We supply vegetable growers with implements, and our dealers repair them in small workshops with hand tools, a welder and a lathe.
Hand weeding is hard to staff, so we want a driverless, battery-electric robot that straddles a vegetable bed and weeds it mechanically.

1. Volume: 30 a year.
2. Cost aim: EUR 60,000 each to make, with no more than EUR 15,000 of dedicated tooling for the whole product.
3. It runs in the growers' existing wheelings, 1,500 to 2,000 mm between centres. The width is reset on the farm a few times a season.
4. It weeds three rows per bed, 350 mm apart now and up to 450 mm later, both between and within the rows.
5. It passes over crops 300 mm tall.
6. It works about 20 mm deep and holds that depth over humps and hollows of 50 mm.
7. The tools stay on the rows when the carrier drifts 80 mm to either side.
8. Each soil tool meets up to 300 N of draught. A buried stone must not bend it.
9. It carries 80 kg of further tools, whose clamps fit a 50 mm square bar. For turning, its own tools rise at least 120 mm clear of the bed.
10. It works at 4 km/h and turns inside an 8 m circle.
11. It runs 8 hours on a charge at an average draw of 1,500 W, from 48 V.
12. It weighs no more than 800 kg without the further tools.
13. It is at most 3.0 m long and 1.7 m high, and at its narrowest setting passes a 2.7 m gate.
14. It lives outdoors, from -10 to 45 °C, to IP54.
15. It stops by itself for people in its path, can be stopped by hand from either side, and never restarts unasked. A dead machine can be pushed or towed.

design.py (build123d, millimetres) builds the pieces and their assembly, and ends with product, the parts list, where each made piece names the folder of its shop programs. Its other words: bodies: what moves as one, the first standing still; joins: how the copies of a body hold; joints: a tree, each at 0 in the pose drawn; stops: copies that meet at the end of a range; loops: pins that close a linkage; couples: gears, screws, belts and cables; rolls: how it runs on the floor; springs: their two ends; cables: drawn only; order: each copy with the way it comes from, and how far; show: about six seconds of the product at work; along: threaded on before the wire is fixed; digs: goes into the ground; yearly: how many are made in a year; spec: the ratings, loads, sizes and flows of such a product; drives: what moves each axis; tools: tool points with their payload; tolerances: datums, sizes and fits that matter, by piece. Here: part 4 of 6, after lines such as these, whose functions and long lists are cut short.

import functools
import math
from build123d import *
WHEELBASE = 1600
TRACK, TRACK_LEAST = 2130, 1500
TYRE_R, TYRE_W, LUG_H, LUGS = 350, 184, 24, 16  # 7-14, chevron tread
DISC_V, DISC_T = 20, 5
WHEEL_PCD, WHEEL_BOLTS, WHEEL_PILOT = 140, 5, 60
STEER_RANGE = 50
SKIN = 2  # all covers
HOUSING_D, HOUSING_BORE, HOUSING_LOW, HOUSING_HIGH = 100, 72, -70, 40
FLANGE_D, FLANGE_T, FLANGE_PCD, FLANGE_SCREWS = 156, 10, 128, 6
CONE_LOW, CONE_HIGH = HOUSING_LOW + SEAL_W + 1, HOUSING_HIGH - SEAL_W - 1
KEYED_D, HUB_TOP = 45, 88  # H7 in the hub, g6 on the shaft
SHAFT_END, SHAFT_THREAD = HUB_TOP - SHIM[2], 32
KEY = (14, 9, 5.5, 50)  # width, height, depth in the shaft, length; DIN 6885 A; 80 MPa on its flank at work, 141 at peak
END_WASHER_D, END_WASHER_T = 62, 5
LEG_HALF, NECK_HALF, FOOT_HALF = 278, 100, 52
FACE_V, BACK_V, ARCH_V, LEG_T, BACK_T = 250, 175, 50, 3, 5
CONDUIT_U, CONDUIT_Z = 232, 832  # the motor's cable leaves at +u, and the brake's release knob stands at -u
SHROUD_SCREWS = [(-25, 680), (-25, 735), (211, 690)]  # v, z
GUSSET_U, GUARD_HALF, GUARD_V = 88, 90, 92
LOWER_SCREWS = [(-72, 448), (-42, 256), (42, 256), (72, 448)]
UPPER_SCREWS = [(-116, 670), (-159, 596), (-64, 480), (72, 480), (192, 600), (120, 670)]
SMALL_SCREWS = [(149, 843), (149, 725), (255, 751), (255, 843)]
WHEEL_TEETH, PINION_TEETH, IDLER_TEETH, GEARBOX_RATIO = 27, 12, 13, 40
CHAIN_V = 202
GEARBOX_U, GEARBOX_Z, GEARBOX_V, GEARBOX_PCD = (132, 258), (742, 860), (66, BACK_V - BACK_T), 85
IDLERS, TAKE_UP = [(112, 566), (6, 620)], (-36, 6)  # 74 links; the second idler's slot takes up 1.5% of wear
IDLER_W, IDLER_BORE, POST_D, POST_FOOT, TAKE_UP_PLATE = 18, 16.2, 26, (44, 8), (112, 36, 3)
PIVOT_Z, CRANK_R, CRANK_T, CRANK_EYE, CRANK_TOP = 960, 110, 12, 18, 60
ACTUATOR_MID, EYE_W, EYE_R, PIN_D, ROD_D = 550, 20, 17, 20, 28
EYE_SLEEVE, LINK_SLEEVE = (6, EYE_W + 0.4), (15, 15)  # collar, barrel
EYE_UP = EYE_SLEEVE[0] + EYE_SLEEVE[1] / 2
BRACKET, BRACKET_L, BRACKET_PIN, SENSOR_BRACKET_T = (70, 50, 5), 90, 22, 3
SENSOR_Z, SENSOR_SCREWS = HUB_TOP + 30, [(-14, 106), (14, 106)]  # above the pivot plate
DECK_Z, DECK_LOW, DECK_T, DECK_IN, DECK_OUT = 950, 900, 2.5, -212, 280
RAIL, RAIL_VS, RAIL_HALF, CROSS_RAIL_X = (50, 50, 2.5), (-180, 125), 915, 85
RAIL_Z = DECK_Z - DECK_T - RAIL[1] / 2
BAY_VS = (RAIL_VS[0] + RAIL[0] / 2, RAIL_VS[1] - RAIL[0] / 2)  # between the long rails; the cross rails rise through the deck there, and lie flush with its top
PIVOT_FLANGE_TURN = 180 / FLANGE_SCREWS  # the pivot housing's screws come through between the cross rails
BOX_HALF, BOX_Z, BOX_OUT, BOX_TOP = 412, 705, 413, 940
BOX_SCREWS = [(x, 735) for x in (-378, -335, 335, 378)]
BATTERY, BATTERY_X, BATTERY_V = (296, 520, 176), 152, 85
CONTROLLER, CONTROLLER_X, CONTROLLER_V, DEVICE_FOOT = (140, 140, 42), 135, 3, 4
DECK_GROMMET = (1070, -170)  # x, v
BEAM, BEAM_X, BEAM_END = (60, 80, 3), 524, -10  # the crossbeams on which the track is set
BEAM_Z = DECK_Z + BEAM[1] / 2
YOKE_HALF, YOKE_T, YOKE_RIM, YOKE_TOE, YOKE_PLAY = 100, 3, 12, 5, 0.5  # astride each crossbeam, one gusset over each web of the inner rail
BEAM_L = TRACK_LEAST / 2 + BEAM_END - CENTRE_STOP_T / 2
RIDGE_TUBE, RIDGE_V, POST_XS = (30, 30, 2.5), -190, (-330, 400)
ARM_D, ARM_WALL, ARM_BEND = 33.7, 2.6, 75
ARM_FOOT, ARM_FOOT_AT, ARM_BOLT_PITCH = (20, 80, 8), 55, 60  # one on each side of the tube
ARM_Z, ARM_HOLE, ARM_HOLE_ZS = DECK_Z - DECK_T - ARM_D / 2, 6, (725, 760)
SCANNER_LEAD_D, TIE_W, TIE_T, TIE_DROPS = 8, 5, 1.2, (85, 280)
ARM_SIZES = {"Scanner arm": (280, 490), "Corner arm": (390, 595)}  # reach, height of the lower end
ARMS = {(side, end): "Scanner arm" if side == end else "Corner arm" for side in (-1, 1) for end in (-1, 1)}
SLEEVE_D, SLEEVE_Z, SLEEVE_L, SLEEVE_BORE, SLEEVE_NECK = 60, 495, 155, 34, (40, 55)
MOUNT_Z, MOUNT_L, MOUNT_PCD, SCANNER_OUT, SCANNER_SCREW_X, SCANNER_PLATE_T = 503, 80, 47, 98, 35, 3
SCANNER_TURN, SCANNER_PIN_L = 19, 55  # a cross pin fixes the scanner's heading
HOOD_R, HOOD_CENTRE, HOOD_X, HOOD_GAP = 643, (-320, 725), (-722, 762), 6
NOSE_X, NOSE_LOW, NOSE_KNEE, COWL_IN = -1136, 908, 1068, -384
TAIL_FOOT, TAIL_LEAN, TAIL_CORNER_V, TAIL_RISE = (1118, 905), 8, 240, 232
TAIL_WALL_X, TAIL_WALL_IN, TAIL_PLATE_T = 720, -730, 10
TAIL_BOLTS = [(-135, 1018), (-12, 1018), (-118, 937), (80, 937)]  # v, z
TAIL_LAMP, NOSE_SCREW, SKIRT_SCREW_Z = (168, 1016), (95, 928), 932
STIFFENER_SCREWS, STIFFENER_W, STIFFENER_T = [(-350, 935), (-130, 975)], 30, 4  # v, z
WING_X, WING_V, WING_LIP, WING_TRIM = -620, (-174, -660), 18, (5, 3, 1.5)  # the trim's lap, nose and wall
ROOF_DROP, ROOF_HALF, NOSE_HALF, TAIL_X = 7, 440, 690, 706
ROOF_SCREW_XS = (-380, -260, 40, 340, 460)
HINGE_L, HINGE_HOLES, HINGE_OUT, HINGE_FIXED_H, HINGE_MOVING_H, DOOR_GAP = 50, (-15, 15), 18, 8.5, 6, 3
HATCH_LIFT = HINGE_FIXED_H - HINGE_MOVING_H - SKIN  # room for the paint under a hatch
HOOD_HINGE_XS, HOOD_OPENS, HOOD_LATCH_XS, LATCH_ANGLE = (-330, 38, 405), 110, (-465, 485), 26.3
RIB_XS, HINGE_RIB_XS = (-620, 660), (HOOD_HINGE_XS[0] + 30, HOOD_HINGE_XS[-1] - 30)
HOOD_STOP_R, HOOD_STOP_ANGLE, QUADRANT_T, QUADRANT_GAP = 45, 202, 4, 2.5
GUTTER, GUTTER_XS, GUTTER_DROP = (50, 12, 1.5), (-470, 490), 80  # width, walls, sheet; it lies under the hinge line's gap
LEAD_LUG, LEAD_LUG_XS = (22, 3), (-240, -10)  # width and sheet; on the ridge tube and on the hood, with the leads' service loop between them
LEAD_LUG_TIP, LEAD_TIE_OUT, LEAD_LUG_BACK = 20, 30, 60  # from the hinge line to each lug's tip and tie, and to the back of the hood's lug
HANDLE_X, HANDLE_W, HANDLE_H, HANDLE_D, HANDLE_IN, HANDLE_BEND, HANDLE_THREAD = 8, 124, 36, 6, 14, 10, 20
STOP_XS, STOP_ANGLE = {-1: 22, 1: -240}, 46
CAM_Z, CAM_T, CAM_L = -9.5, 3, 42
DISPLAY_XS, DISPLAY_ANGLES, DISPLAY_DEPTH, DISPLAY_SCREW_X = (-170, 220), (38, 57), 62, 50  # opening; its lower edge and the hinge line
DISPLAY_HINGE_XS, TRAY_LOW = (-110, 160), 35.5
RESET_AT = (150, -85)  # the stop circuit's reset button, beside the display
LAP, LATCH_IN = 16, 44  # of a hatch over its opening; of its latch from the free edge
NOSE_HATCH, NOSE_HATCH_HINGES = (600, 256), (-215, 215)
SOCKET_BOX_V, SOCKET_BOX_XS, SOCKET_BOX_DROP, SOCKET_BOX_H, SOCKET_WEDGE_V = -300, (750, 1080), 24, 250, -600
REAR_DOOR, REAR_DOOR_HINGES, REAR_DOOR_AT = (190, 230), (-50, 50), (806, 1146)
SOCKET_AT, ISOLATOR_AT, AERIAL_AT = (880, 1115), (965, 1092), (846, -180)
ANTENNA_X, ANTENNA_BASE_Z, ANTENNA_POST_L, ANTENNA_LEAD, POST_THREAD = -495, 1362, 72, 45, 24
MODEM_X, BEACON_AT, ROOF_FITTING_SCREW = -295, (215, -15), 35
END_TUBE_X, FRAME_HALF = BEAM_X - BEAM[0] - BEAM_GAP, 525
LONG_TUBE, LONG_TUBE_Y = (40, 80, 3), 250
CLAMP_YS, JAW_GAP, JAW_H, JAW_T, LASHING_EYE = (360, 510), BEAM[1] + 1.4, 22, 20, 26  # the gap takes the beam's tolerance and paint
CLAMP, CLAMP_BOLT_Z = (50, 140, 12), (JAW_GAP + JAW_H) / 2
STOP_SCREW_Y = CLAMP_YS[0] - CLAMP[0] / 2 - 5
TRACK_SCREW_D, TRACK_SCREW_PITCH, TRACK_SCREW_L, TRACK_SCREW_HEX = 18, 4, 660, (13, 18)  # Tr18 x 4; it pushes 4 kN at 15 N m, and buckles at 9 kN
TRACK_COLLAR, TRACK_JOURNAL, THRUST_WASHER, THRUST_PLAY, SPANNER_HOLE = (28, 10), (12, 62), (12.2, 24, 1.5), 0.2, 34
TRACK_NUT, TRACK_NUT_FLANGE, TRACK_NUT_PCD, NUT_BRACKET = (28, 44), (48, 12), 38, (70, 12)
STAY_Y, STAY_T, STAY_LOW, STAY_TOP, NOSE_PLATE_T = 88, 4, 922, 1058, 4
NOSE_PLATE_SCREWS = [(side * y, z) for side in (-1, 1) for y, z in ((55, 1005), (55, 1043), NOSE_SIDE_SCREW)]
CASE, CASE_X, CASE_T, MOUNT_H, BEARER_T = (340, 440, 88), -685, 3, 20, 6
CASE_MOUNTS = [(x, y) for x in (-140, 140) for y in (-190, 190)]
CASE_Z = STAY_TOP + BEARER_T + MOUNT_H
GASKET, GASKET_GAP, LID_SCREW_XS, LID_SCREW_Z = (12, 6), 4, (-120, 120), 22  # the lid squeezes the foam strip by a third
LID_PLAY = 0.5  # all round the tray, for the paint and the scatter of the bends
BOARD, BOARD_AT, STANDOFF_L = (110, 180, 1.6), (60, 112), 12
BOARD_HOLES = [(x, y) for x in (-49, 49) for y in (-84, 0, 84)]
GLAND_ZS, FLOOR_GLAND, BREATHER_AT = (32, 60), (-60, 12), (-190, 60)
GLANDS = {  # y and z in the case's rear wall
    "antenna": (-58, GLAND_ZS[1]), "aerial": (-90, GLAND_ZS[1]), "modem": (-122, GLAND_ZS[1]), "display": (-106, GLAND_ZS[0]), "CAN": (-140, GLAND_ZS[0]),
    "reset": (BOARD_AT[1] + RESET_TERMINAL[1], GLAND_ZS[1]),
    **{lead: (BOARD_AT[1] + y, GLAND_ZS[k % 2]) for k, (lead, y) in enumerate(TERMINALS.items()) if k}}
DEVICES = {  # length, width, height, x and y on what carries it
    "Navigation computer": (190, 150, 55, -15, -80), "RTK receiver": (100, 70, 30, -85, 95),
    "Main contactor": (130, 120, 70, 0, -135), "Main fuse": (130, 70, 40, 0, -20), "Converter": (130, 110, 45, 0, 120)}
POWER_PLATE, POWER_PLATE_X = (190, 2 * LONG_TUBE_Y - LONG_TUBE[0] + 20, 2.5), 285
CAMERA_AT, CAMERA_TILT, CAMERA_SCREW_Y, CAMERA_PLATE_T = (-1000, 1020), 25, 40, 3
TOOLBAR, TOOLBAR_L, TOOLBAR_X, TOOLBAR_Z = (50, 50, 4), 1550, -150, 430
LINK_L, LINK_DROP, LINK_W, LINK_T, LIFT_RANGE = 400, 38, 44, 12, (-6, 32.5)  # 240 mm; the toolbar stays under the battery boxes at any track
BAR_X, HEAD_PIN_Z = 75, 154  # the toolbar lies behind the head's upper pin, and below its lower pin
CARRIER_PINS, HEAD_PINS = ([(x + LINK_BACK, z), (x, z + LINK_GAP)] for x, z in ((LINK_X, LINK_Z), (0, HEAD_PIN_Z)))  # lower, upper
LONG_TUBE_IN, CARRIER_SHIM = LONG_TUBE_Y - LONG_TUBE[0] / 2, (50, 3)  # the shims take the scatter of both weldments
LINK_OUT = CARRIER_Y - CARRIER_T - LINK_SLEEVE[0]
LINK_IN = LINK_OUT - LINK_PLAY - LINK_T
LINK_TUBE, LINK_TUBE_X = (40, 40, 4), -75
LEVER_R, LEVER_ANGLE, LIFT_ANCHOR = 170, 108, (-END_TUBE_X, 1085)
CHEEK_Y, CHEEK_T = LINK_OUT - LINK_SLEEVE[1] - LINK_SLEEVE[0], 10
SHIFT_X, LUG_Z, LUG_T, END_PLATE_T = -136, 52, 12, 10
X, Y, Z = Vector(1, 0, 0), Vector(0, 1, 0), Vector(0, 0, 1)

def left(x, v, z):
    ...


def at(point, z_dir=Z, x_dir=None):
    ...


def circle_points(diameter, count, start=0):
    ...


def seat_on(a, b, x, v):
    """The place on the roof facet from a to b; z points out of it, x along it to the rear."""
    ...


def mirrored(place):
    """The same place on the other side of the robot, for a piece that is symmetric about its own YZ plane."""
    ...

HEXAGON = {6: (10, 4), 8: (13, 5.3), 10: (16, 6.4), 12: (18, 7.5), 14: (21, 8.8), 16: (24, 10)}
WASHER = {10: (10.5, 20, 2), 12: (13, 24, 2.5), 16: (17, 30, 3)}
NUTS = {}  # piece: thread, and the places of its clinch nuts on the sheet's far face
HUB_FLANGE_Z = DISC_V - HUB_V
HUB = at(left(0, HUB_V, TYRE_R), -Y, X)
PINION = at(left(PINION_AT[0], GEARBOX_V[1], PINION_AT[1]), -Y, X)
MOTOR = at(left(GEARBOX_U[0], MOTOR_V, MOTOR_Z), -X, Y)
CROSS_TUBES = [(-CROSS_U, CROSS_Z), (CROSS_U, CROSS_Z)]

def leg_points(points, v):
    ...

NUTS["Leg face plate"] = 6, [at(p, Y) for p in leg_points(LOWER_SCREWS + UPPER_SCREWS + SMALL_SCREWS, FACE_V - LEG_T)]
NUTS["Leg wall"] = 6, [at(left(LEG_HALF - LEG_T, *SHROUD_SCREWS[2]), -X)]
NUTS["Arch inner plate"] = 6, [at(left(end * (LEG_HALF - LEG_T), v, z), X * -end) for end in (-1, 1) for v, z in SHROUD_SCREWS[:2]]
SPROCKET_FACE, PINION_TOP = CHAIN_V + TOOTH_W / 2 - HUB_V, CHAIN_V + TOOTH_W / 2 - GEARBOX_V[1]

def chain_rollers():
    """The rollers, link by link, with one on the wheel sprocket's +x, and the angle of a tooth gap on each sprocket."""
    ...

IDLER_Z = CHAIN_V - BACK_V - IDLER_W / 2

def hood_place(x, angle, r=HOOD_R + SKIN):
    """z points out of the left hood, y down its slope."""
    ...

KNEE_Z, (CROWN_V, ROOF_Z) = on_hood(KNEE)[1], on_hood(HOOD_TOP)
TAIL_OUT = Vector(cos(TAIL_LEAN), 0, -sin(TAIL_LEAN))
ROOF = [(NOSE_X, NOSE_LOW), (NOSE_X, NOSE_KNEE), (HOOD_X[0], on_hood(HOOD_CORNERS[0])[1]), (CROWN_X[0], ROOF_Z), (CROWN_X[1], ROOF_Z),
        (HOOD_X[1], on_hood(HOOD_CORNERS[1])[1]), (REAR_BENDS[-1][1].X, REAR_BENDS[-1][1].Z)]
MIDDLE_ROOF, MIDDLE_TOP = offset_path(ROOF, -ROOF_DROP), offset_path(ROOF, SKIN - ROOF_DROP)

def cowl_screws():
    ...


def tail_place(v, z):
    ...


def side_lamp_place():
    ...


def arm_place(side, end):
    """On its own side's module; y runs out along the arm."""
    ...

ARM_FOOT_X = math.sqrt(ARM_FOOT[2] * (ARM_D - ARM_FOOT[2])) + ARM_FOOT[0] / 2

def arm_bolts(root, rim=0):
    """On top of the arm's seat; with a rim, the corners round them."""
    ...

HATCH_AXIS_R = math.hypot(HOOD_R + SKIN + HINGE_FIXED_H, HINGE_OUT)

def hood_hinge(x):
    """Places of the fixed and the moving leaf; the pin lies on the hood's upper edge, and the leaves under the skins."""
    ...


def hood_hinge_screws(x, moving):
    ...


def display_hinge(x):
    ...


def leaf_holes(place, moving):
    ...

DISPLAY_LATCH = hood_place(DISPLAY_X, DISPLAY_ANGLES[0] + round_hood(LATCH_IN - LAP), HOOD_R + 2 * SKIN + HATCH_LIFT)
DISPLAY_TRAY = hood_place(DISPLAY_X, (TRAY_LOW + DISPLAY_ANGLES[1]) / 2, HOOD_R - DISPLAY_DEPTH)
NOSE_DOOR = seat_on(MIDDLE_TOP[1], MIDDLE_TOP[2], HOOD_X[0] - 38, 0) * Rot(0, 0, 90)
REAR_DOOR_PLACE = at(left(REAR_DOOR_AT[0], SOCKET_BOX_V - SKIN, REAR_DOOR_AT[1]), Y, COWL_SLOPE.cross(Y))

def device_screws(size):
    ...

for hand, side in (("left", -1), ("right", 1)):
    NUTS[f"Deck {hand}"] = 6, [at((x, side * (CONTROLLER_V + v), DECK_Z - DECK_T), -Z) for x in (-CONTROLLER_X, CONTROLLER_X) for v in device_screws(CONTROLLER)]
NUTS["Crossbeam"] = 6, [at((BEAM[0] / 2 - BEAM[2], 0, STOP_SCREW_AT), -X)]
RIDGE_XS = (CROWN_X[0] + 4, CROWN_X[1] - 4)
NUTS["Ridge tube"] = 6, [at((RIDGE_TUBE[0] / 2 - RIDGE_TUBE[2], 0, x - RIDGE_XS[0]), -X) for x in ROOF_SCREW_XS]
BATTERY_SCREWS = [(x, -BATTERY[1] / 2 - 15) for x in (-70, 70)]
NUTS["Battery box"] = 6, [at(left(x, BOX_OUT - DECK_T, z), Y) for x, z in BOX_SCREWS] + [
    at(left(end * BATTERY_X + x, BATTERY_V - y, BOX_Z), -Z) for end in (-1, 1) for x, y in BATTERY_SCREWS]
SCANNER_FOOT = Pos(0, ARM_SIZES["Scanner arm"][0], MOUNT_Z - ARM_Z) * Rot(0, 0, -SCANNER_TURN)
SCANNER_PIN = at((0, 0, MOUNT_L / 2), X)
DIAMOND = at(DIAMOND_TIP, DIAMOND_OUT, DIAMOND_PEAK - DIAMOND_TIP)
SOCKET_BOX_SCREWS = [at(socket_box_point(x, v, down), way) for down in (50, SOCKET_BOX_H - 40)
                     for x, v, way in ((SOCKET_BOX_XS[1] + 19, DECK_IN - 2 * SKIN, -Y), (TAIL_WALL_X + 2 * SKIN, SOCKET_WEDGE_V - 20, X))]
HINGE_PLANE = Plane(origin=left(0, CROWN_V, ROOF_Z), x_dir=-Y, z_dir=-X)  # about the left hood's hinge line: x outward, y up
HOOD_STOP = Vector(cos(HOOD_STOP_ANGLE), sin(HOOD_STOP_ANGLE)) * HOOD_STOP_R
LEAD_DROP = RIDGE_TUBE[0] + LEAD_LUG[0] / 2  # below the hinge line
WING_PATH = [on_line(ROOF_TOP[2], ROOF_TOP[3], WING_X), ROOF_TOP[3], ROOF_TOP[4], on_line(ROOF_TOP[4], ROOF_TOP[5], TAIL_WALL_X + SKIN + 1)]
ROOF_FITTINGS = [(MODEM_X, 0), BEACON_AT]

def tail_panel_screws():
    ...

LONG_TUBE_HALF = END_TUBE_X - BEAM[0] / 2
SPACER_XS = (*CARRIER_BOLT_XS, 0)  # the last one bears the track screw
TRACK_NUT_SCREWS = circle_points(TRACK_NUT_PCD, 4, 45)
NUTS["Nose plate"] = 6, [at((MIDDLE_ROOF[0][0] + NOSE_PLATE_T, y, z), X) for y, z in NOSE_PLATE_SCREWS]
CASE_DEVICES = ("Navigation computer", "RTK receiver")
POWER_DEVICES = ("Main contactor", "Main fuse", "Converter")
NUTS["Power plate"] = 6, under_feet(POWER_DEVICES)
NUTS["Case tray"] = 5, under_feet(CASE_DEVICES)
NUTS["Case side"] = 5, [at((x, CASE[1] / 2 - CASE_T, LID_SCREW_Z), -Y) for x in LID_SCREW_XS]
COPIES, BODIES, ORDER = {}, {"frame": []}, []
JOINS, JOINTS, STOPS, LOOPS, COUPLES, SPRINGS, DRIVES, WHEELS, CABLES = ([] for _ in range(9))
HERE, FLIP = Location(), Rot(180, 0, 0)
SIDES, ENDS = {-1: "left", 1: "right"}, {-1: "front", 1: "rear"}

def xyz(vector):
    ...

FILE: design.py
class Bench:
    """Places copies in one frame of reference, and notes the steps in which they go together."""

    def __init__(self, frame, body, steps=None):
        self.frame, self.body, self.steps = frame, body, [] if steps is None else steps

    def point(self, local):
        return xyz((self.frame * Pos(Vector(local))).position)

    def way(self, local):
        return xyz((self.frame * Pos(Vector(local))).position - self.frame.position)

    def copy(self, piece, place=HERE, body=None):
        COPIES.setdefault(piece, []).append(self.frame * place)
        name = f"{piece}-{len(COPIES[piece])}"
        BODIES.setdefault(body or self.body, []).append(name)
        return name

    def step(self, names, way, travel):
        """way is a direction, or a list of moves from the place outward."""
        if not self.steps:
            self.steps.append({"put": names})
        elif isinstance(way, list):
            self.steps.append({"put": names, "path": [self.way(move) for move in way]})
        else:
            self.steps.append({"put": names, "from": self.way(Vector(way).normalized()), "travel": travel})
        return names

    def put(self, piece, place=HERE, way=None, travel=60, body=None, join=None, to=()):
        """One copy; without a way it comes along its own z."""
        way = Plane(place).z_dir if way is None else way
        if piece in NUTS:  # its clinch nuts are pressed in first
            aside, (d, seats) = Bench(self.frame * place, body or self.body), NUTS[piece]
            name, = aside.step([aside.copy(piece)], Z, 0)
            JOINS.extend([nut, name, "press"] for nut in aside.screws(f"Clinch nut M{d}", seats, 32))
            self.take(name.lower().replace("-", " "), aside, way, travel)
        else:
            name, = self.step([self.copy(piece, place, body)], way, travel)
        JOINS.extend([name, other, join] for other in to)
        return name

    def weld(self, piece, place, way, *to, travel=100):
        return self.put(piece, place, way, travel, join="weld", to=to)

    def unit(self, parts, place, way=None, travel=60):
        """The parts of one bought unit, as (piece, body)."""
        return self.step([self.copy(piece, place, body) for piece, body in parts], Plane(place).z_dir if way is None else way, travel)

    def screws(self, piece, places, travel=20, body=None):
        """Fasteners come along their own z; those that come the same way share a step."""
        ways, names = {}, []
        for place in places:
            names.append(self.copy(piece, place, body))
            ways.setdefault(tuple(xyz(Plane(place).z_dir)), []).append(names[-1])
        for way, same in ways.items():
            self.step(same, way, travel)
        return names

    def take(self, name, bench, way, travel):
        """What was put together on another bench."""
        first = not self.steps
        self.steps += [{"group": name, "steps": bench.steps}, {"put": ["@" + name]} if first else {"put": ["@" + name], "from": self.way(Vector(way).normalized()), "travel": travel}]

    def joint(self, name, kind, on, moves, point, axis, **more):
        JOINTS.append({"name": name, "type": kind, "on": on, "moves": moves, "at": self.point(point), "axis": self.way(axis), **more})

    def loop(self, first, second, point, axis):
        LOOPS.append({"between": [first, second], "at": self.point(point), "axis": self.way(axis)})


def up(place, z):
    return place * Pos(0, 0, z)


def fit_housing(bench, place, name, way):
    """A housing with both cups, back to back."""
    aside = Bench(bench.frame * place, bench.body)
    housing = aside.put("Bearing housing")
    for seat, end in ((up(HERE, CONE_LOW), -Z), (up(HERE, CONE_HIGH) * FLIP, Z)):
        aside.put("Bearing cup", seat, end, 40, join="press", to=[housing])
    bench.take(name, aside, way, 150)
    return housing


def flange_screws(place, z=FLANGE_T):
    return [place * Pos(x, y, z) for x, y in circle_points(FLANGE_PCD, FLANGE_SCREWS)]


def fit_inner_cone(bench, place, shaft, housing, on):
    """Seal and inner cone go on the loose shaft; a horseshoe drift sets the seal as the shaft goes home."""
    bench.put("Shaft seal", up(place, HOUSING_LOW), travel=170, body=on, join="press", to=[housing])
    bench.put("Bearing cone", up(place, CONE_LOW), travel=160, join="press", to=[shaft])


def fit_keyed_hub(bench, place, piece, body, housing):
    """The outer cone slides on, and its seal follows. The end bolt draws the hub against the cone until its washer seats on the shim, which is picked to set the bearings."""
    outward = Plane(place).z_dir
    bench.put("Bearing cone", up(place, CONE_HIGH) * FLIP, outward, 100, body)
    bench.put("Shaft seal", up(place, HOUSING_HIGH) * FLIP, outward, 80, join="press", to=[housing])
    bench.put("Hub key", place, [Plane(place).x_dir * (KEY[2] + 0.5), outward * 80], body=body)
    hub = bench.put(piece, place, travel=80, body=body)
    bench.put("Bearing shim", up(place, SHAFT_END), travel=30, body=body)
    bench.put("End washer", up(place, HUB_TOP), travel=30, body=body)
    return hub, bench.put("Shaft bolt M16x30, thread lock", up(place, HUB_TOP + END_WASHER_T), travel=40, body=body)


def fit_actuator(bench, name, piece, rear, front, motor_way):
    """rear, front: (place on the lug's face, body, lug's thickness, the nut's way in)."""
    (a, case_on, _, _), (b, rod_on, _, _) = rear, front
    pin, start, end = Plane(a).z_dir, up(a, EYE_UP).position, up(b, EYE_UP).position
    along = (end - start).normalized()
    z_dir = pin * math.copysign(1, pin.cross(along).dot(motor_way))
    bodies = (case_on, rod_on) if name == "shift" else (f"{name} case", f"{name} rod")
    for place, body, _, _ in (rear, front):
        bench.put("Eye sleeve", place, travel=30, body=body)
    parts = bench.step([bench.copy(piece, at(start, z_dir, along), bodies[0]), bench.copy(piece + " rod", at(end, z_dir, along), bodies[1])], pin, 30)
    for place, body, lug, nut_way in (rear, front):
        bench.put("Washer M12", up(place, sum(EYE_SLEEVE)), travel=10, body=body)
        bench.put("Bolt M12x60", up(place, sum(EYE_SLEEVE) + WASHER[12][2]), travel=62, body=body)
        bench.put("Lock nut M12", up(place, -lug) * FLIP, nut_way, 28, body)
    if name != "shift":
        bench.joint(f"{name} swing", "hinge", case_on, bodies[0], start, pin)
        bench.joint(f"{name} stroke", "slide", bodies[0], bodies[1], end, along)
        bench.loop(bodies[1], rod_on, end, pin)
    return parts


def fit_panel(bench, piece, place, wall=SKIN, sag=0, also=(), nut="Panel nut", travel=34):
    """A round fitting and its nut; sag: what a curved panel falls away under the nut."""
    names = bench.unit([(piece, None), *[(other, None) for other in also]], place, travel=45)
    bench.put(nut, up(place, -wall - sag) * FLIP, travel=travel)
    return names[0]


NUT_SAG = 0.19


def fit_latch(bench, name, place, cam, sag=0, onward=()):
    """onward: where the parts behind the panel come from, if that way is shut."""
    body, handle = bench.unit([("Latch body", None), ("Latch handle", name)], place, travel=20)
    behind = [Plane(place).z_dir * -13, *onward]
    bench.put("Panel nut", up(place, -SKIN - sag) * FLIP, behind)
    bench.joint(name, "hinge", bench.body, name, place.position, Plane(place).z_dir, range=[0, 90], holds_by=[body, handle])
    return place, cam, name, behind


def fit_cam(bench, place, cam, body, behind):
    bench.put(cam, place, behind, body=body)
    bench.put("Button screw M5x8, thread lock", up(place, CAM_Z - CAM_T) * FLIP, behind, body=body)


def fit_hinges(bench, kind, name, on, hinges, opens, latches, screws=None):
    """Friction hinges; hinges: the places of both leaves. They are screwed from behind, or lie behind the skin and take these screws."""
    for k, (fixed, moving) in enumerate(hinges):
        way = (Plane(fixed).z_dir + Plane(moving).z_dir) * (-1 if screws else 1)
        leaves = bench.step([bench.copy(f"{kind} hinge fixed leaf", fixed, on), bench.copy(f"{kind} hinge moving leaf", moving, name)], way, 30)
        for place, body, moves in ((fixed, on, False), (moving, name, True)):
            heads = screws[k][moves] if screws else [up(hole, -SKIN) * FLIP for hole in leaf_holes(place, moves)]
            bench.screws("Button screw M5x8, thread lock", heads, 10, body)
    bench.joint(name, "hinge", on, name, fixed.position, Plane(fixed).x_dir, range=[0, opens], holds_by=leaves, after={latch: 90 for latch in latches})
    if kind != "Hood":
        STOPS.append({"joint": name, "at": opens, "between": leaves})


def fit_hatch(bench, piece, door, size, hinge_xs):
    name = piece.lower()
    hatch = Bench(bench.frame, name, bench.steps)
    hatch.put(piece, door, travel=20)
    fit_hinges(hatch, "Hatch", name, bench.body, [(door * Pos(x, 0, HINGE_FIXED_H),) * 2 for x in hinge_xs], 90, [name + " latch"])
    fit_cam(hatch, *fit_latch(hatch, name + " latch", door * Pos(0, DOOR_GAP + size[1] - LATCH_IN, SKIN + HATCH_LIFT), "Cranked latch cam"))


def fit_device(bench, piece, size, place, screw):
    name = bench.put(piece, place)
    bench.screws(screw, [place * Pos(x, 0, DEVICE_FOOT) for x in device_screws(size)])
    return name


# ---- Legs

def leg_frame(side, end):
    return Pos(end * WHEELBASE / 2, side * TRACK / 2, 0) * Rot(0, 0, 90 + 90 * side)


PIVOT = Pos(0, 0, PIVOT_Z) * Rot(0, 0, -90)


def weld_leg(bench):
    """MAG welded in a jig."""
    back = bench.put("Leg back plate")
    bench.weld("Hub ring", up(HUB, FLANGE_T), Y, back)
    bench.weld("Mud guard", HERE, Y, back)
    tubes = [bench.weld("Leg cross tube", Pos(u, 0, z), Y, back) for u, z in CROSS_TUBES]
    walls = [bench.weld("Leg wall", place, -Y, back) for place in (HERE, Pos(0, LEG_T - BACK_V - FACE_V, 0) * Rot(0, 0, 180))]
    walls.append(bench.weld("Leg top wall", HERE, -Y, back))
    bench.weld("Leg face plate", HERE, -Y, *walls)
    floor = bench.weld("Motor floor", HERE, Y, back, *tubes, travel=150)
    for u in (-GUSSET_U, GUSSET_U):
        bench.weld("Leg gusset", Pos(u, 0, 0), -Z, back, floor, travel=20)
    outer = bench.weld("Arch outer plate", HERE, Y, *tubes, travel=120)
    strips = [bench.weld(piece, HERE, Y, outer, travel=120) for piece in ("Arch vault", "Arch top")]
    shaft = bench.weld("Pivot shaft", PIVOT, Z, *strips, travel=140)
    bench.weld("Arch inner plate", HERE, Y, *strips, *tubes)
    return shaft


def build_leg(side, end, pivot_housing):
    corner = f"{ENDS[end]} {SIDES[side]}"
    leg, wheel, pinion, rotor = (f"{corner} {what}" for what in ("leg", "wheel", "pinion", "rotor"))
    bench = Bench(leg_frame(side, end), leg)
    shaft = weld_leg(bench)
    housing = fit_housing(bench, HUB, f"{corner} hub housing", Y)
    bench.screws("Cap screw M10x25, thread lock", [place * FLIP for place in flange_screws(HUB, 0)], 30)
    aside = Bench(bench.frame * HUB, wheel)
    axle = aside.put("Axle")
    aside.weld("Hub flange", up(HERE, HUB_FLANGE_Z), -Z, axle)
    fit_inner_cone(aside, HERE, axle, housing, leg)
    bench.take(f"{corner} axle", aside, Y, 220)
    sprocket, _ = fit_keyed_hub(bench, HUB, "Wheel sprocket", wheel, housing)
    turns = [Rot(0, 0, angle) for angle in chain_rollers()[1]]
    output = PINION * turns[2]
    gearmotor = [bench.copy("Gearbox"), bench.copy("Gearbox output", output, pinion), bench.copy("Wheel motor stator", MOTOR), bench.copy("Wheel motor rotor", MOTOR, rotor),
                 bench.copy("Wheel motor brake", MOTOR), bench.copy("Wheel motor encoder", MOTOR)]
    bench.step(gearmotor, Z, 160)
    bench.screws("Cap screw M8x20, thread lock", [PINION * Pos(x, y, BACK_T) for x, y in circle_points(GEARBOX_PCD, 4, 45)], 90)
    aside = Bench(bench.frame * output, pinion)
    small = aside.put("Drive pinion")
    aside.put("Pinion key", FLIP, X, 15)
    bench.take(f"{corner} drive pinion", aside, -Y, 140)
    bench.put("Cap screw M8x120, thread lock", up(PINION, PINION_TOP), travel=150, body=pinion)
    idlers = {}
    for k, ((u, z), washer) in enumerate(zip(IDLERS, ("Washer M16", "Take-up plate"))):
        place, idler = at(left(u, BACK_V, z), -Y, X), f"{corner} idler {k + 1}"
        window = [left(10 - u, 0, 575 - z), left(0, 100, 0)]
        bench.put("Idler post", place, window)
        idlers[idler] = bench.unit([("Idler inner ring", None), ("Idler sprocket", idler)], up(place, IDLER_Z) * turns[2 * k + 1], window)[1]
        bench.put("Bolt M16x70", up(place, IDLER_Z + IDLER_W), travel=110)
        bench.put(washer, up(place, -BACK_T) * FLIP, travel=35)
        bench.put("Lock nut M16", up(place, -BACK_T - WASHER[16][2]) * FLIP, travel=35)
        bench.joint(idler, "hinge", leg, idler, place.position, Y * side)
    chain = bench.copy("Chain", at(left(0, CHAIN_V, 0), -Y, X))
    bench.steps.append({"put": [chain], "in_place": "threaded"})
    for piece, screws in (("Lower leg plate", LOWER_SCREWS), ("Upper leg plate", UPPER_SCREWS), ("Small leg plate", SMALL_SCREWS)):
        bench.put(piece, way=-Y)
        bench.screws("Button screw M6x10, thread lock", [at(p, -Y) for p in leg_points(screws, FACE_V + SKIN)])
    bench.put("Grommet", at(left(CONDUIT_U, -ARCH_V, CONDUIT_Z), Y), travel=15)
    fit_panel(bench, "Brake release knob", at(left(-CONDUIT_U, -ARCH_V, CONDUIT_Z), Y), LEG_T)
    for piece, way in (("Motor shroud", -1), ("Gearbox shroud", 1)):
        bench.put(piece, way=X * way, travel=380)
        bench.screws("Button screw M6x10, thread lock", [at(left(way * (LEG_HALF + SKIN), v, z), X * way) for v, z in SHROUD_SCREWS])
    fit_inner_cone(bench, PIVOT, shaft, pivot_housing, f"{SIDES[side]} module")
    centre = left(0, 0, TYRE_R)
    rim, tyre = bench.step([bench.copy("Wheel rim", at(centre, -Y, X), wheel), bench.copy("Tyre", at(centre, -Y * side, X), wheel)], Y, 220)
    bench.screws("Wheel bolt M14x20, thread lock", [HUB * Pos(x, y, HUB_FLANGE_Z - DISC_T) * FLIP for x, y in circle_points(WHEEL_PCD, WHEEL_BOLTS)], 30, wheel)
    bench.joint(f"{corner} steering", "hinge", f"{SIDES[side]} module", leg, (0, 0, PIVOT_Z), Z, range=[-STEER_RANGE, STEER_RANGE])
    for body, place in ((wheel, HUB), (pinion, PINION)):
        bench.joint(body, "hinge", leg, body, place.position, Y * side)
    bench.joint(rotor, "hinge", leg, rotor, MOTOR.position, X)
    COUPLES.append({"follows": pinion, "drive": wheel, "between": [small, sprocket], "belt": chain})
    for (idler, teeth), outside in zip(idlers.items(), (True, False)):
        COUPLES.append({"follows": idler, "drive": wheel, "between": [teeth, sprocket], "belt": chain, "crossed": outside})
    COUPLES.append({"follows": rotor, "drive": pinion, "ratio": GEARBOX_RATIO, "between": [gearmotor[3], gearmotor[1]], "unit": True})
    # 2.86 N m at 3,000 rpm, through 40:1 and 27:12 at 90%: 230 N m and up to 200 degrees a second; 182 is 4 km/h
    DRIVES.append({"joint": wheel, "by": gearmotor[2:4], "rated": 225, "peak": 400, "speed": 182, "brake": True})
    WHEELS.append([wheel, tyre])
    return bench


# ---- Side modules

def module_frame(side):
    return Pos(0, side * TRACK / 2, 0)


def handed(side, place):
    return place if side < 0 else mirrored(place)


def track_nut_place(side):
    """On its module; z points to the robot's middle, and y up."""
    return at((0, side * BAY_VS[0], BEAM_Z), Y * -side, X * side)

def build_module(side):
    hand, body = SIDES[side], f"{SIDES[side]} module"
    bench, turn = Bench(module_frame(side), body), Rot(0, 0, 90 + 90 * side)
    point = lambda x, v, z: Vector(x, side * v, z)
    deck = bench.put(f"Deck {hand}")
    rails = [bench.weld("Deck rail", at(point(-RAIL_HALF, v, RAIL_Z), X, Y), -Z, deck) for v in RAIL_VS]
    cross_rail = lambda x: bench.weld("Deck cross rail", at(point(x, BAY_VS[0], RAIL_Z + DECK_T), Y * side, X), -Z, *rails)
    under_pivots = {end: [cross_rail(end * (WHEELBASE / 2 + out * CROSS_RAIL_X)) for out in (-1, 1)] for end in ENDS}
    bench.weld("Battery box", turn, -Z, *rails)
    tail = tail_place(0, TAIL_FOOT[1])
    bench.weld("Tail plate", tail if side < 0 else up(tail, -TAIL_PLATE_T) * Rot(0, 180, 0), X, deck)
    beams = []
    for end in ENDS:
        place = Pos(end * WHEELBASE / 2, 0, PIVOT_Z) * turn
        plate = bench.weld("Pivot plate", place, Z, *under_pivots[end], deck)
        bench.weld(f"{ARMS[side, end]} seat", place, Z, under_pivots[end][1], plate, deck)
        seat = cross_rail(end * BEAM_X)
        beams.append(bench.weld("Crossbeam", at(point(end * BEAM_X, BEAM_END - BEAM_L, BEAM_Z), Y * side, X * end), Z, deck, seat))
        for web in (-1, 1):
            bench.weld("Yoke gusset", at(point(end * BEAM_X, RAIL_VS[0] + web * (RAIL[0] - YOKE_T) / 2, DECK_Z), -Y, X), Z, deck, beams[-1])
        bench.weld("Actuator bracket", at(point(end * (WHEELBASE / 2 - ACTUATOR_MID + BRACKET_PIN), RAIL_VS[1], DECK_Z + BRACKET[0] / 2), X * -end, Z), Z, deck)
    bench.weld("Track nut bracket", track_nut_place(side), Z, rails[0], travel=130)
    for x in HOOD_LATCH_XS:
        bench.weld("Latch keeper", Pos(x, 0, 0) * turn, Z, deck)
    posts = [bench.weld("Ridge post", Pos(point(x, RIDGE_V, DECK_Z)), Z, deck) for x in POST_XS]
    ridge = bench.weld("Ridge tube", at(point(RIDGE_XS[0], RIDGE_V, ROOF_Z - RIDGE_TUBE[0] / 2), X, Z), Z, *posts)
    quadrants = [bench.weld("Hood quadrant", Pos(x - end * (QUADRANT_T + QUADRANT_GAP), 0, 0) * turn, Y * side, ridge) for end, x in zip(ENDS, HINGE_RIB_XS)]
    bench.weld("Hood gutter", Pos(point(sum(GUTTER_XS) / 2, CROWN_V - HOOD_GAP / 2, ROOF_Z - GUTTER_DROP)), -Z, *quadrants, travel=30)
    bench.weld("Ridge lug", Pos(LEAD_LUG_XS[0], 0, 0) * turn, -Z, ridge, travel=15)
    for end in ENDS:
        build_arm(bench, side, end)
        bench.put("Deck grommet", Pos(point(end * DECK_GROMMET[0], DECK_GROMMET[1], DECK_Z)), travel=15)
    for end in ENDS:
        corner, leg = f"{ENDS[end]} {hand}", f"{ENDS[end]} {hand} leg"
        on_leg = Pos(end * WHEELBASE / 2, 0, 0) * turn
        pivot, flange = on_leg * PIVOT, on_leg * Pos(0, 0, PIVOT_Z) * Rot(0, 0, PIVOT_FLANGE_TURN)
        housing = fit_housing(bench, flange, f"{corner} pivot housing", Z)
        bench.screws("Cap screw M10x20, thread lock", flange_screws(flange), 60)
        bench.take(leg, build_leg(side, end, housing), -Z, 190)
        _, bolt = fit_keyed_hub(bench, pivot, "Steering crank", leg, housing)
        bench.put("Sensor magnet", up(pivot, HUB_TOP + END_WASHER_T + HEXAGON[16][1]), body=leg, join="glue", to=[bolt])
        aside = Bench(bench.frame * on_leg * Pos(0, 0, PIVOT_Z), body)
        aside.put("Sensor bracket")
        fit_panel(aside, "Steering angle sensor", up(HERE, SENSOR_Z + SENSOR_BRACKET_T), SENSOR_BRACKET_T)
        bench.take(f"{corner} sensor", aside, Z, 60)
        bench.screws("Button screw M6x12, thread lock", [on_leg * Pos(x, y, PIVOT_Z + SENSOR_BRACKET_T) for x, y in SENSOR_SCREWS])
        bracket = Pos(point(end * (WHEELBASE / 2 - ACTUATOR_MID), RAIL_VS[1], DECK_Z + BRACKET[0]))
        parts = fit_actuator(bench, f"{corner} steering", "Steering actuator", (bracket, body, BRACKET[2], [-Z * 28, X * -end * 90]),
                             (pivot * Pos(CRANK_R, 0, CRANK_TOP), leg, CRANK_T, [-Z * 21, Y * side * 60]), Y * -side)
        DRIVES.append({"joint": f"{corner} steering", "by": parts, "rated": 250, "peak": 285, "speed": 20, "brake": True})
        fit_device(bench, "Motor controller", CONTROLLER, Pos(point(end * CONTROLLER_X, CONTROLLER_V, DECK_Z)) * Rot(0, 0, 90), "Button screw M6x12, thread lock")
    for end in ENDS:
        place = Pos(point(end * BATTERY_X, BATTERY_V, BOX_Z + DECK_T)) * turn
        bench.put("Battery pack", place, Y * side, 620)
        bench.screws("Button screw M6x12, thread lock", [place * Pos(x, y, DEVICE_FOOT) for x, y in BATTERY_SCREWS])
    bench.put("Side cover", turn, Y * side, 150)
    bench.screws("Button screw M6x10, thread lock", [at(point(x, BOX_OUT + SKIN, z), Y * side) for x, z in BOX_SCREWS])
    return bench, beams


def scanner_place(side, end):
    """On the plate under the scanner's mount."""
    return arm_place(side, end) * SCANNER_FOOT


def lead_side(side):
    """Along a scanner arm's x: the side that faces away from the robot's middle."""
    return math.copysign(1, side * Plane(arm_place(side, side)).x_dir.X)


def build_arm(bench, side, end):
    piece, root = ARMS[side, end], arm_place(side, end)
    aside = Bench(bench.frame * root, bench.body)
    tube = aside.put(piece)
    for x in (-ARM_FOOT_X, ARM_FOOT_X):
        aside.weld("Arm foot", Pos(x, ARM_FOOT_AT, ARM_D / 2 - ARM_FOOT[2]), Z, tube)
    aside.put("Tube plug", Pos(0, ARM_SIZES[piece][0], ARM_SIZES[piece][1] - ARM_Z), -Z, 20, join="press", to=[tube])
    bench.take(f"{ENDS[end]} {SIDES[side]} arm", aside, -Z, 60)
    if piece == "Scanner arm":
        reach, way = ARM_SIZES[piece][0], X * lead_side(side)
        for place in [at((0, reach - ARM_BEND - TIE_W, 0), Y, way)] + [at((0, reach, -drop), Z, way) for drop in TIE_DROPS]:
            tie = bench.copy("Cable tie", root * place)
            bench.steps.append({"put": [tie], "in_place": "tied"})
            JOINS.append([tie, tube, "tie"])
    bench.screws("Bolt M8x25, thread lock", arm_bolts(root), 28)
    if piece == "Corner arm":
        place = root * Pos(0, ARM_SIZES[piece][0], SLEEVE_Z - ARM_Z)
        bench.put("Arm sleeve", place, -Z, 140)
        screw_z = SLEEVE_L - 30
    else:
        place, screw_z = scanner_place(side, end), MOUNT_L / 2
        aside = Bench(bench.frame * place, bench.body)
        mount = aside.put("Scanner mount")
        for face in (Rot(0, 180, 0), up(HERE, MOUNT_L)):
            aside.put("Scanner plate", face)
            aside.screws("Button screw M5x12, thread lock", [face * Pos(x, y, SCANNER_PLATE_T) for x, y in circle_points(MOUNT_PCD, 2)])
        aside.unit([("Laser scanner", None), ("Scanner window", None)], Pos(0, SCANNER_OUT, 0), Y, 150)
        aside.screws("Button screw M5x12, thread lock", [Pos(x, SCANNER_OUT, -SCANNER_PLATE_T) * FLIP for x in (-SCANNER_SCREW_X, SCANNER_SCREW_X)])
        bench.take(f"{ENDS[end]} scanner", aside, -Z, 110)
        bench.put("Scanner pin", up(place * SCANNER_PIN, -SCANNER_PIN_L / 2), join="press", to=[mount])
    bench.put("Set screw M8x12, thread lock", place * at((0, -ARM_D / 2 - 12, screw_z), -Y), travel=20)


def fit_covers(side):
    hand, body = SIDES[side], f"{SIDES[side]} module"
    bench = Bench(module_frame(side), body, ORDER)
    here = lambda place: handed(side, place)
    for latch in build_hood(bench, side):
        fit_cam(bench, *latch)
    aside = Bench(bench.frame, body)  # TIG welded, seams ground
    cowl = aside.put(f"Front cowl {hand}")
    flank = aside.weld(f"Front flank {hand}", HERE, Vector(0, side, 1), cowl)
    diamond = DIAMOND if side < 0 else up(mirrored(DIAMOND), SKIN) * Rot(0, 180, 0)
    aside.weld("Cowl diamond", diamond, Plane(here(DIAMOND)).z_dir, cowl, flank)
    fit_panel(aside, "Marker lamp", up(here(side_lamp_place()), SKIN))
    a, b = (Vector(NOSE_X, side * v, z) for v, z in STIFFENER_SCREWS)
    aside.put("Cowl stiffener", at((a + b) / 2, X, (b - a).cross(X)))
    aside.screws("Button screw M5x6, thread lock", [at(p - X * SKIN, -X) for p in (a, b)])
    bench.take(f"{hand} front cowl", aside, Z, 450)
    aside = Bench(bench.frame, body)
    cowl = aside.put(f"Rear cowl {hand}")
    aside.weld(f"Rear flank {hand}", HERE, Vector(0, side, 1), cowl)
    aside.weld(f"Tail wall {hand}", HERE, Y * -side, cowl)
    fit_panel(aside, "Marker lamp", up(here(tail_place(*TAIL_LAMP)), SKIN))
    if side < 0:
        fit_panel(aside, "Whip aerial", up(seat_on(ROOF[5], ROOF[6], *AERIAL_AT), SKIN))
    else:
        fit_socket_box(aside)
    bench.take(f"{hand} rear cowl", aside, Y.cross(TAIL_OUT) * -1, 450)
    bench.screws("Bolt M10x12, thread lock", [up(here(tail_place(v, z)), SKIN) for v, z in TAIL_BOLTS])
    bench.screws("Button screw M6x12, thread lock", [up(here(place), SKIN) for place in cowl_screws()])
    for place in map(here, cowl_screws()):  # from below the deck's lip
        bench.put("Lock nut M6", up(place, -DECK_T) * FLIP, [Plane(place).z_dir * -9, Z * -38, Plane(place).z_dir * 200])
    aside = Bench(bench.frame, body)
    wing = aside.put(f"Roof wing {hand}")
    for v, outward in zip(WING_V, (side, -side)):
        place = seat_on(*WING_PATH[2:], (WING_PATH[2][0] + WING_PATH[3][0]) / 2, -side * v) * Rot(0, 0, 90 - 90 * outward)
        aside.put("Wing trim", place, travel=20, join="glue", to=[wing])
    bench.take(f"{hand} wing", aside, Z, 60)
    bench.screws("Button screw M6x12, thread lock", [Pos(x, side * RIDGE_V, ROOF_Z + 2 * SKIN) for x in ROOF_SCREW_XS])


def fit_socket_box(bench):
    for piece, (x, z) in (("Charging socket", SOCKET_AT), ("Battery isolator", ISOLATOR_AT)):
        fit_panel(bench, piece, at((x, DECK_IN - SKIN, z), -Y), nut="Panel nut M40")
    aside = Bench(bench.frame, bench.body)
    box = aside.put("Socket box")
    aside.weld("Socket box lid", HERE, Z, box)
    aside.weld("Socket box lid", Pos(-Z * SOCKET_BOX_H), -Z, box)
    fit_hatch(aside, "Rear door", mirrored(REAR_DOOR_PLACE), REAR_DOOR, REAR_DOOR_HINGES)
    bench.take("socket box", aside, -Y, 120)
    bench.screws("Button screw M6x12, thread lock", SOCKET_BOX_SCREWS)
    bench.screws("Lock nut M6", [up(place, -2 * SKIN) * FLIP for place in SOCKET_BOX_SCREWS])


def by_hinge(side, x, out, drop):
    """On a module, so far outward from its hood's hinge line and below it."""
    return Vector(x, side * (CROWN_V + out), ROOF_Z - drop)


def build_hood(module, side):
    hand, name = SIDES[side], f"{SIDES[side]} hood"
    bench, here = Bench(module.frame, name), lambda place: handed(side, place)
    hood = bench.put(f"Hood {hand}")
    inward = -Plane(here(hood_place(0, STOP_ANGLE))).z_dir
    for piece, xs in (("Hood rib", RIB_XS), ("Hinge rib", HINGE_RIB_XS), ("Hood lug", LEAD_LUG_XS[1:])):
        for x in xs:
            bench.weld(piece, Pos(x, 0, 0) * Rot(0, 0, 90 + 90 * side), inward, hood)
    if side > 0:
        tray = mirrored(DISPLAY_TRAY)
        bench.weld("Display tray", tray, inward, hood)
        bench.put("Display", tray, travel=120)
        bench.screws("Button screw M5x8, thread lock", [tray * Pos(x, 0, -SKIN) * FLIP for x in (-DISPLAY_SCREW_X, DISPLAY_SCREW_X)])
        fit_panel(bench, "Reset button", tray * Pos(RESET_AT))
        hatch = Bench(module.frame, "display hatch", bench.steps)
        hatch.put("Display hatch", way=-inward)
        opens = round(90 + 2 * math.degrees(math.asin(HINGE_OUT / HATCH_AXIS_R)), 1)
        fit_hinges(hatch, "Display", "display hatch", name, [[mirrored(leaf) for leaf in display_hinge(x)] for x in DISPLAY_HINGE_XS], opens, ["display hatch latch"])
        latch = fit_latch(hatch, "display hatch latch", mirrored(DISPLAY_LATCH), "Cranked latch cam", NUT_SAG, [Plane(mirrored(DISPLAY_LATCH)).y_dir * 85, inward * 150])
        fit_cam(hatch, *latch)
    for end, word in enumerate(ENDS.values()):
        bench.put(f"Hood trim {word} {hand}", way=X * (2 * end - 1), travel=30, join="clamp", to=[hood])
    fit_panel(bench, "Stop button body", here(hood_place(STOP_XS[side], STOP_ANGLE)), sag=NUT_SAG, also=["Stop button"])
    handle = here(hood_place(HANDLE_X, LATCH_ANGLE))
    legs = [handle * Pos(end * HANDLE_W / 2, 0, 0) for end in ENDS]
    aside = Bench(bench.frame, name)
    aside.put("Hood handle", handle)
    for leg in legs:
        aside.put("Thin nut M6", leg, -Plane(leg).z_dir, 25)
    bench.take(f"{hand} handle", aside, Plane(handle).z_dir, 30)
    bench.screws("Lock nut M6", [up(leg, -SKIN - 0.02) * FLIP for leg in legs])
    latches = [fit_latch(bench, f"{name} {word} latch", here(hood_place(x, LATCH_ANGLE)), "Latch cam", NUT_SAG, [Vector(0, -40 * side, 20), X * 750 * end])
               for (end, word), x in zip(ENDS.items(), HOOD_LATCH_XS)]
    bench.put(f"Ridge strip {hand}", way=Y * -side, body=module.body)
    fit_hinges(bench, "Hood", name, module.body, [[here(leaf) for leaf in hood_hinge(x)] for x in HOOD_HINGE_XS], HOOD_OPENS, [body for _, _, body, _ in latches],
               [[list(map(here, hood_hinge_screws(x, moving))) for moving in (False, True)] for x in HOOD_HINGE_XS])
    module.take(name, bench, Z, 450)
    for end, x in zip(ENDS, HINGE_RIB_XS):
        head = here(at(HINGE_PLANE.from_local_coords(HOOD_STOP) + X * (x - end * QUADRANT_T / 2), X * -end))
        screw = module.put("Cap screw M8x16", head, [X * -end * 25, -Z * 90, X * end * 900], body=name)
        module.put("Lock nut M8", up(head, -QUADRANT_T) * FLIP, travel=15, body=name)
    STOPS.append({"joint": name, "at": HOOD_OPENS, "between": [screw, f"Hood quadrant-{3 + side}"]})
    for out, x, lug, body in zip((-1, 1), LEAD_LUG_XS, ("Ridge lug", "Hood lug"), (module.body, name)):  # the leads are tied with the hood half open
        tie = module.copy(f"Hood cable tie {hand}", at(by_hinge(side, x, out * LEAD_TIE_OUT, LEAD_DROP), Y, Z * -out), body)
        module.steps.append({"put": [tie], "in_place": "tied"})
        JOINS.append([tie, f"{lug}-{1 + (side > 0)}", "tie"])
    return latches


# ---- Middle frame

FRAME_TOP = DECK_Z + BEAM[1]
CASE_PLACE = Pos(CASE_X, 0, CASE_Z)
POWER_PLACE = Pos(POWER_PLATE_X, 0, FRAME_TOP)
CAMERA_PLACE = Pos(CAMERA_AT[0], 0, CAMERA_AT[1]) * Rot(0, CAMERA_TILT, 0)


def weld_frame(bench):
    front = bench.put("Frame end tube", at((-END_TUBE_X, -FRAME_HALF, BEAM_Z), Y, X))
    longs = [bench.weld("Frame long tube", at((-LONG_TUBE_HALF, side * LONG_TUBE_Y, BEAM_Z), X, Y), Z, front) for side in SIDES]
    tubes = {-1: front, 1: bench.weld("Frame end tube", at((END_TUBE_X, -FRAME_HALF, BEAM_Z), Y, X), X, *longs)}
    stops = {}
    for end, tube in tubes.items():
        for y in [side * y for side in SIDES for y in CLAMP_YS]:
            bench.weld("Track lug", at((end * END_TUBE_X, y, BEAM_Z), Z, X * end), X * -end, tube, travel=130)
        stops[end] = bench.weld("Centre stop", at((end * (END_TUBE_X + BEAM[0] / 2), 0, BEAM_Z), Y, X * end), X * end, tube)
    bench.weld("Lift anchor", Pos(LIFT_ANCHOR[0], -EYE_UP - LUG_T / 2, LIFT_ANCHOR[1]), Z, front)
    bench.weld("Power plate", POWER_PLACE, Z, *longs)
    stays = [bench.weld("Nose stay", Pos(0, side * STAY_Y, 0), -X, front) for side in SIDES]
    bench.weld("Nose plate", HERE, -X, *stays)
    bench.weld("Camera plate", CAMERA_PLACE, Z, *stays)
    for x in sorted({x for x, _ in CASE_MOUNTS}):
        bench.weld("Case bearer", Pos(CASE_X + x, 0, STAY_TOP), Z, *stays)
    for side, tube in zip(SIDES, longs):
        for x in SPACER_XS:
            bench.weld("Tube spacer", at((x, side * LONG_TUBE_IN, BEAM_Z), Y * side), Y * side, tube)
        posts = [bench.weld("Roof post", Pos(x, side * LONG_TUBE_Y, FRAME_TOP), Z, tube) for x in (POST_XS[0], POST_XS[1] + 6)]
        bench.weld("Ridge tube", at((RIDGE_XS[0], side * LONG_TUBE_Y, ROOF_Z - ROOF_DROP - RIDGE_TUBE[0] / 2), X, Z), Z, *posts)
    return stops


def fit_electronics(bench):
    bench.put("Row camera", CAMERA_PLACE, -Plane(CAMERA_PLACE).z_dir, 90)
    bench.screws("Button screw M5x12, thread lock", [CAMERA_PLACE * Pos(0, y, CAMERA_PLATE_T) for y in (-CAMERA_SCREW_Y, CAMERA_SCREW_Y)])
    for name in POWER_DEVICES:
        fit_device(bench, name, DEVICES[name], POWER_PLACE * Pos(*DEVICES[name][3:], POWER_PLATE[2]), "Button screw M6x12, thread lock")
    bench.screws("Rubber mount", [CASE_PLACE * Pos(x, y, -MOUNT_H) for x, y in CASE_MOUNTS])
    aside = Bench(CASE_PLACE, bench.body)
    tray = aside.put("Case tray")
    for side in SIDES:
        aside.weld("Case side", Rot(0, 0, 90 - 90 * side), Y * side, tray)
    for piece, (y, z) in [("Cable gland", place) for place in GLANDS.values()] + [("Breather", BREATHER_AT)]:
        fit_panel(aside, piece, at((CASE[0] / 2, y, z), X), CASE_T, nut="Panel nut M16", travel=15)
    fit_panel(aside, "Cable gland", Pos(*FLOOR_GLAND, 0) * FLIP, CASE_T, nut="Panel nut M16")
    holes = [Pos(BOARD_AT[0] + x, BOARD_AT[1] + y, 0) for x, y in BOARD_HOLES]
    JOINS.extend([standoff, tray, "press"] for standoff in aside.screws("Standoff", holes))
    aside.put("Stop board", Pos(*BOARD_AT, STANDOFF_L))
    aside.screws("Cap screw M3x8", [up(hole, STANDOFF_L + BOARD[2]) for hole in holes])
    for name in CASE_DEVICES:
        fit_device(aside, name, DEVICES[name], Pos(*DEVICES[name][3:], CASE_T), "Button screw M5x12, thread lock")
    bench.take("electronics case", aside, Z, 100)
    case = Bench(CASE_PLACE, bench.body, bench.steps)
    case.screws("Button screw M6x10, thread lock", [Pos(x, y, CASE_T) for x, y in CASE_MOUNTS])
    aside = Bench(CASE_PLACE, bench.body)
    aside.put("Case gasket", HERE, -Z, 100, join="glue", to=[aside.put("Case lid")])
    case.take("case lid", aside, Z, 100)
    case.screws("Button screw M5x8, thread lock", [at((x, side * (CASE[1] / 2 + LID_PLAY + SKIN), LID_SCREW_Z), Y * side) for x in LID_SCREW_XS for side in SIDES])


def fit_track_shims(bench, side):
    """Frame and module are measured, and the shims are picked to leave the crossbeams 0.3 to 0.8 of play, which the clamps take up."""
    for end in ENDS:
        bench.put("Track shim", at((end * (END_TUBE_X + BEAM[0] / 2), side * sum(CLAMP_YS) / 2, BEAM_Z), X * end, Y * end), travel=70)


def fit_track_screw(bench, side):
    """Its collar and lock nut hold it to the long tube, where it has room to tilt into line with its nut."""
    body, place = f"{SIDES[side]} track screw", at((0, side * (LONG_TUBE_IN + LONG_TUBE[0]), BEAM_Z), Y * side, X)
    aside, inner = Bench(HERE, body), up(place, -LONG_TUBE[0] - THRUST_PLAY) * FLIP
    screw, nut = aside.step([aside.copy("Track screw", place), aside.copy("Track nut", module_frame(side) * track_nut_place(side), f"{SIDES[side]} module")], Z, 0)
    aside.put("Thrust washer", place, Y * -side, 70)
    bench.take(body, aside, Y * side, 70)
    for piece, z in (("Thrust washer", 0), ("Washer M12", THRUST_WASHER[2]), ("Lock nut M12", THRUST_WASHER[2] + WASHER[12][2])):
        bench.put(piece, up(inner, z), travel=25, body=body)
    bench.joint(body, "hinge", "frame", body, place.position, Y * side)
    COUPLES.append({"follows": body, "drive": f"{SIDES[side]} track", "ratio": -360 / TRACK_SCREW_PITCH, "between": [screw, nut], "unit": True})


def clamp_module(bench, side, beams, stops):
    """The track is set on hard ground with the wheels toed to full lock, the brakes released and the clamps slack: a ratchet on the track screw,
    under the open hood, slides the module in the lugs' jaws between the centre stop and the stop screws, and the robot rolls along as it does so."""
    flange = module_frame(side) * up(track_nut_place(side), TRACK_NUT_FLANGE[1])
    for place in [flange * Pos(p) for p in TRACK_NUT_SCREWS]:
        way_out = [Y * -side * 25, X * math.copysign(40, place.position.X), Y * -side * 150, Z * 400]
        bench.put("Cap screw M5x20, thread lock", place, way_out, body=f"{SIDES[side]} module")
    track = f"{SIDES[side]} track"
    for end in ENDS:
        face = end * (BEAM_X + BEAM[0] / 2)
        screw = bench.put("Cap screw M6x10, thread lock", at((face, side * STOP_SCREW_Y, BEAM_Z), X * end), travel=20, body=f"{SIDES[side]} module")
        clamps = []
        for y in CLAMP_YS:
            place = at((face, side * y, BEAM_Z), X * end, Y)
            clamps.append(bench.put("Track clamp", place, travel=30))
            bench.screws("Bolt M10x35, thread lock", [place * Pos(0, z, CLAMP[2]) for z in (-CLAMP_BOLT_Z, CLAMP_BOLT_Z)], 40)
    travel = (TRACK_LEAST - TRACK) / 2
    bench.joint(track, "slide", "frame", f"{SIDES[side]} module", (BEAM_X, side * CLAMP_YS[0], BEAM_Z), Y * side, range=[travel, 0], holds_by=[clamps[0], beams[-1]])
    STOPS.extend([{"joint": track, "at": 0, "between": [screw, clamps[0]]}, {"joint": track, "at": travel, "between": [beams[-1], stops[1]]}])


def fit_middle_skins(bench):
    top = MIDDLE_TOP[3][1]
    aside = Bench(HERE, bench.body)
    aside.put("Roof skin")
    aside.put("Tail panel", way=-Z)
    aside.screws("Button screw M6x12, thread lock", [up(place, SKIN) for place in tail_panel_screws()])
    aside.screws("Lock nut M6", [up(place, -SKIN) * FLIP for place in tail_panel_screws()])
    aside.put("Modem", Pos(MODEM_X, 0, top))
    aside.unit([("Beacon base", None), ("Beacon", None)], Pos(*BEACON_AT, top))
    aside.screws("Button screw M5x8, thread lock", [Pos(x, y + side * ROOF_FITTING_SCREW, top - SKIN) * FLIP for x, y in ROOF_FITTINGS for side in SIDES])
    bench.take("roof", aside, Z, 450)
    aside = Bench(HERE, bench.body)
    aside.weld("Antenna base", HERE, Z, aside.put("Nose skin"))
    post = Pos(ANTENNA_X, 0, ANTENNA_BASE_Z + SKIN)
    aside.put("Antenna grommet", post * Pos(ANTENNA_LEAD, 0, 0))
    aside.put("Antenna post", post)
    aside.put("Cap screw M10x20, thread lock", up(post, -SKIN) * FLIP, travel=90)
    aside.unit([("Satellite antenna", None), ("Antenna radome", None)], up(post, ANTENNA_POST_L))
    fit_hatch(aside, "Nose hatch", NOSE_DOOR, NOSE_HATCH, NOSE_HATCH_HINGES)
    bench.take("nose", aside, Z, 450)
    bench.screws("Button screw M6x10, thread lock", [Pos(x, side * LONG_TUBE_Y, top) for x in ROOF_SCREW_XS for side in SIDES])
    bench.screws("Button screw M6x10, thread lock", [at((MIDDLE_TOP[0][0], y, z), -X) for y, z in NOSE_PLATE_SCREWS])


# ---- Tool carrier and hoes

BAR = Pos(TOOLBAR_X, 0, TOOLBAR_Z)
HEAD = BAR * Pos(-BAR_X, 0, 0)


def link_frame(upper):
    x, z = CARRIER_PINS[upper]
    return Pos(x, 0, z) * Rot(0, -LINK_DROP, 0)


def build_link(upper):
    body = "upper link" if upper else "lower link"
    bench = Bench(link_frame(upper), body)
    tube = bench.put("Link tube", at((LINK_TUBE_X, -LINK_IN, 0), Y, X))
    if upper:
        bench.weld("Lift lever", Pos(0, -EYE_UP - LUG_T / 2, 0), -Y, tube, travel=200)
    links = [bench.weld("Lift link", Pos(0, side * (LINK_IN + LINK_T / 2), 0), Y * side, tube) for side in SIDES]
    for side, link in zip(SIDES, links):
        for x in (0, -LINK_L):
            bench.put("Link bush", at((x, side * LINK_IN, 0), Y * -side), travel=20, join="press", to=[link])
    for side in SIDES:
        bench.put("Link sleeve", at((0, side * (LINK_OUT + LINK_SLEEVE[0]), 0), Y * -side), Y * side, 30, "frame")
        bench.put("Link sleeve", at((-LINK_L, side * CHEEK_Y, 0), Y * side), Y * -side, 30, "head")
    return bench
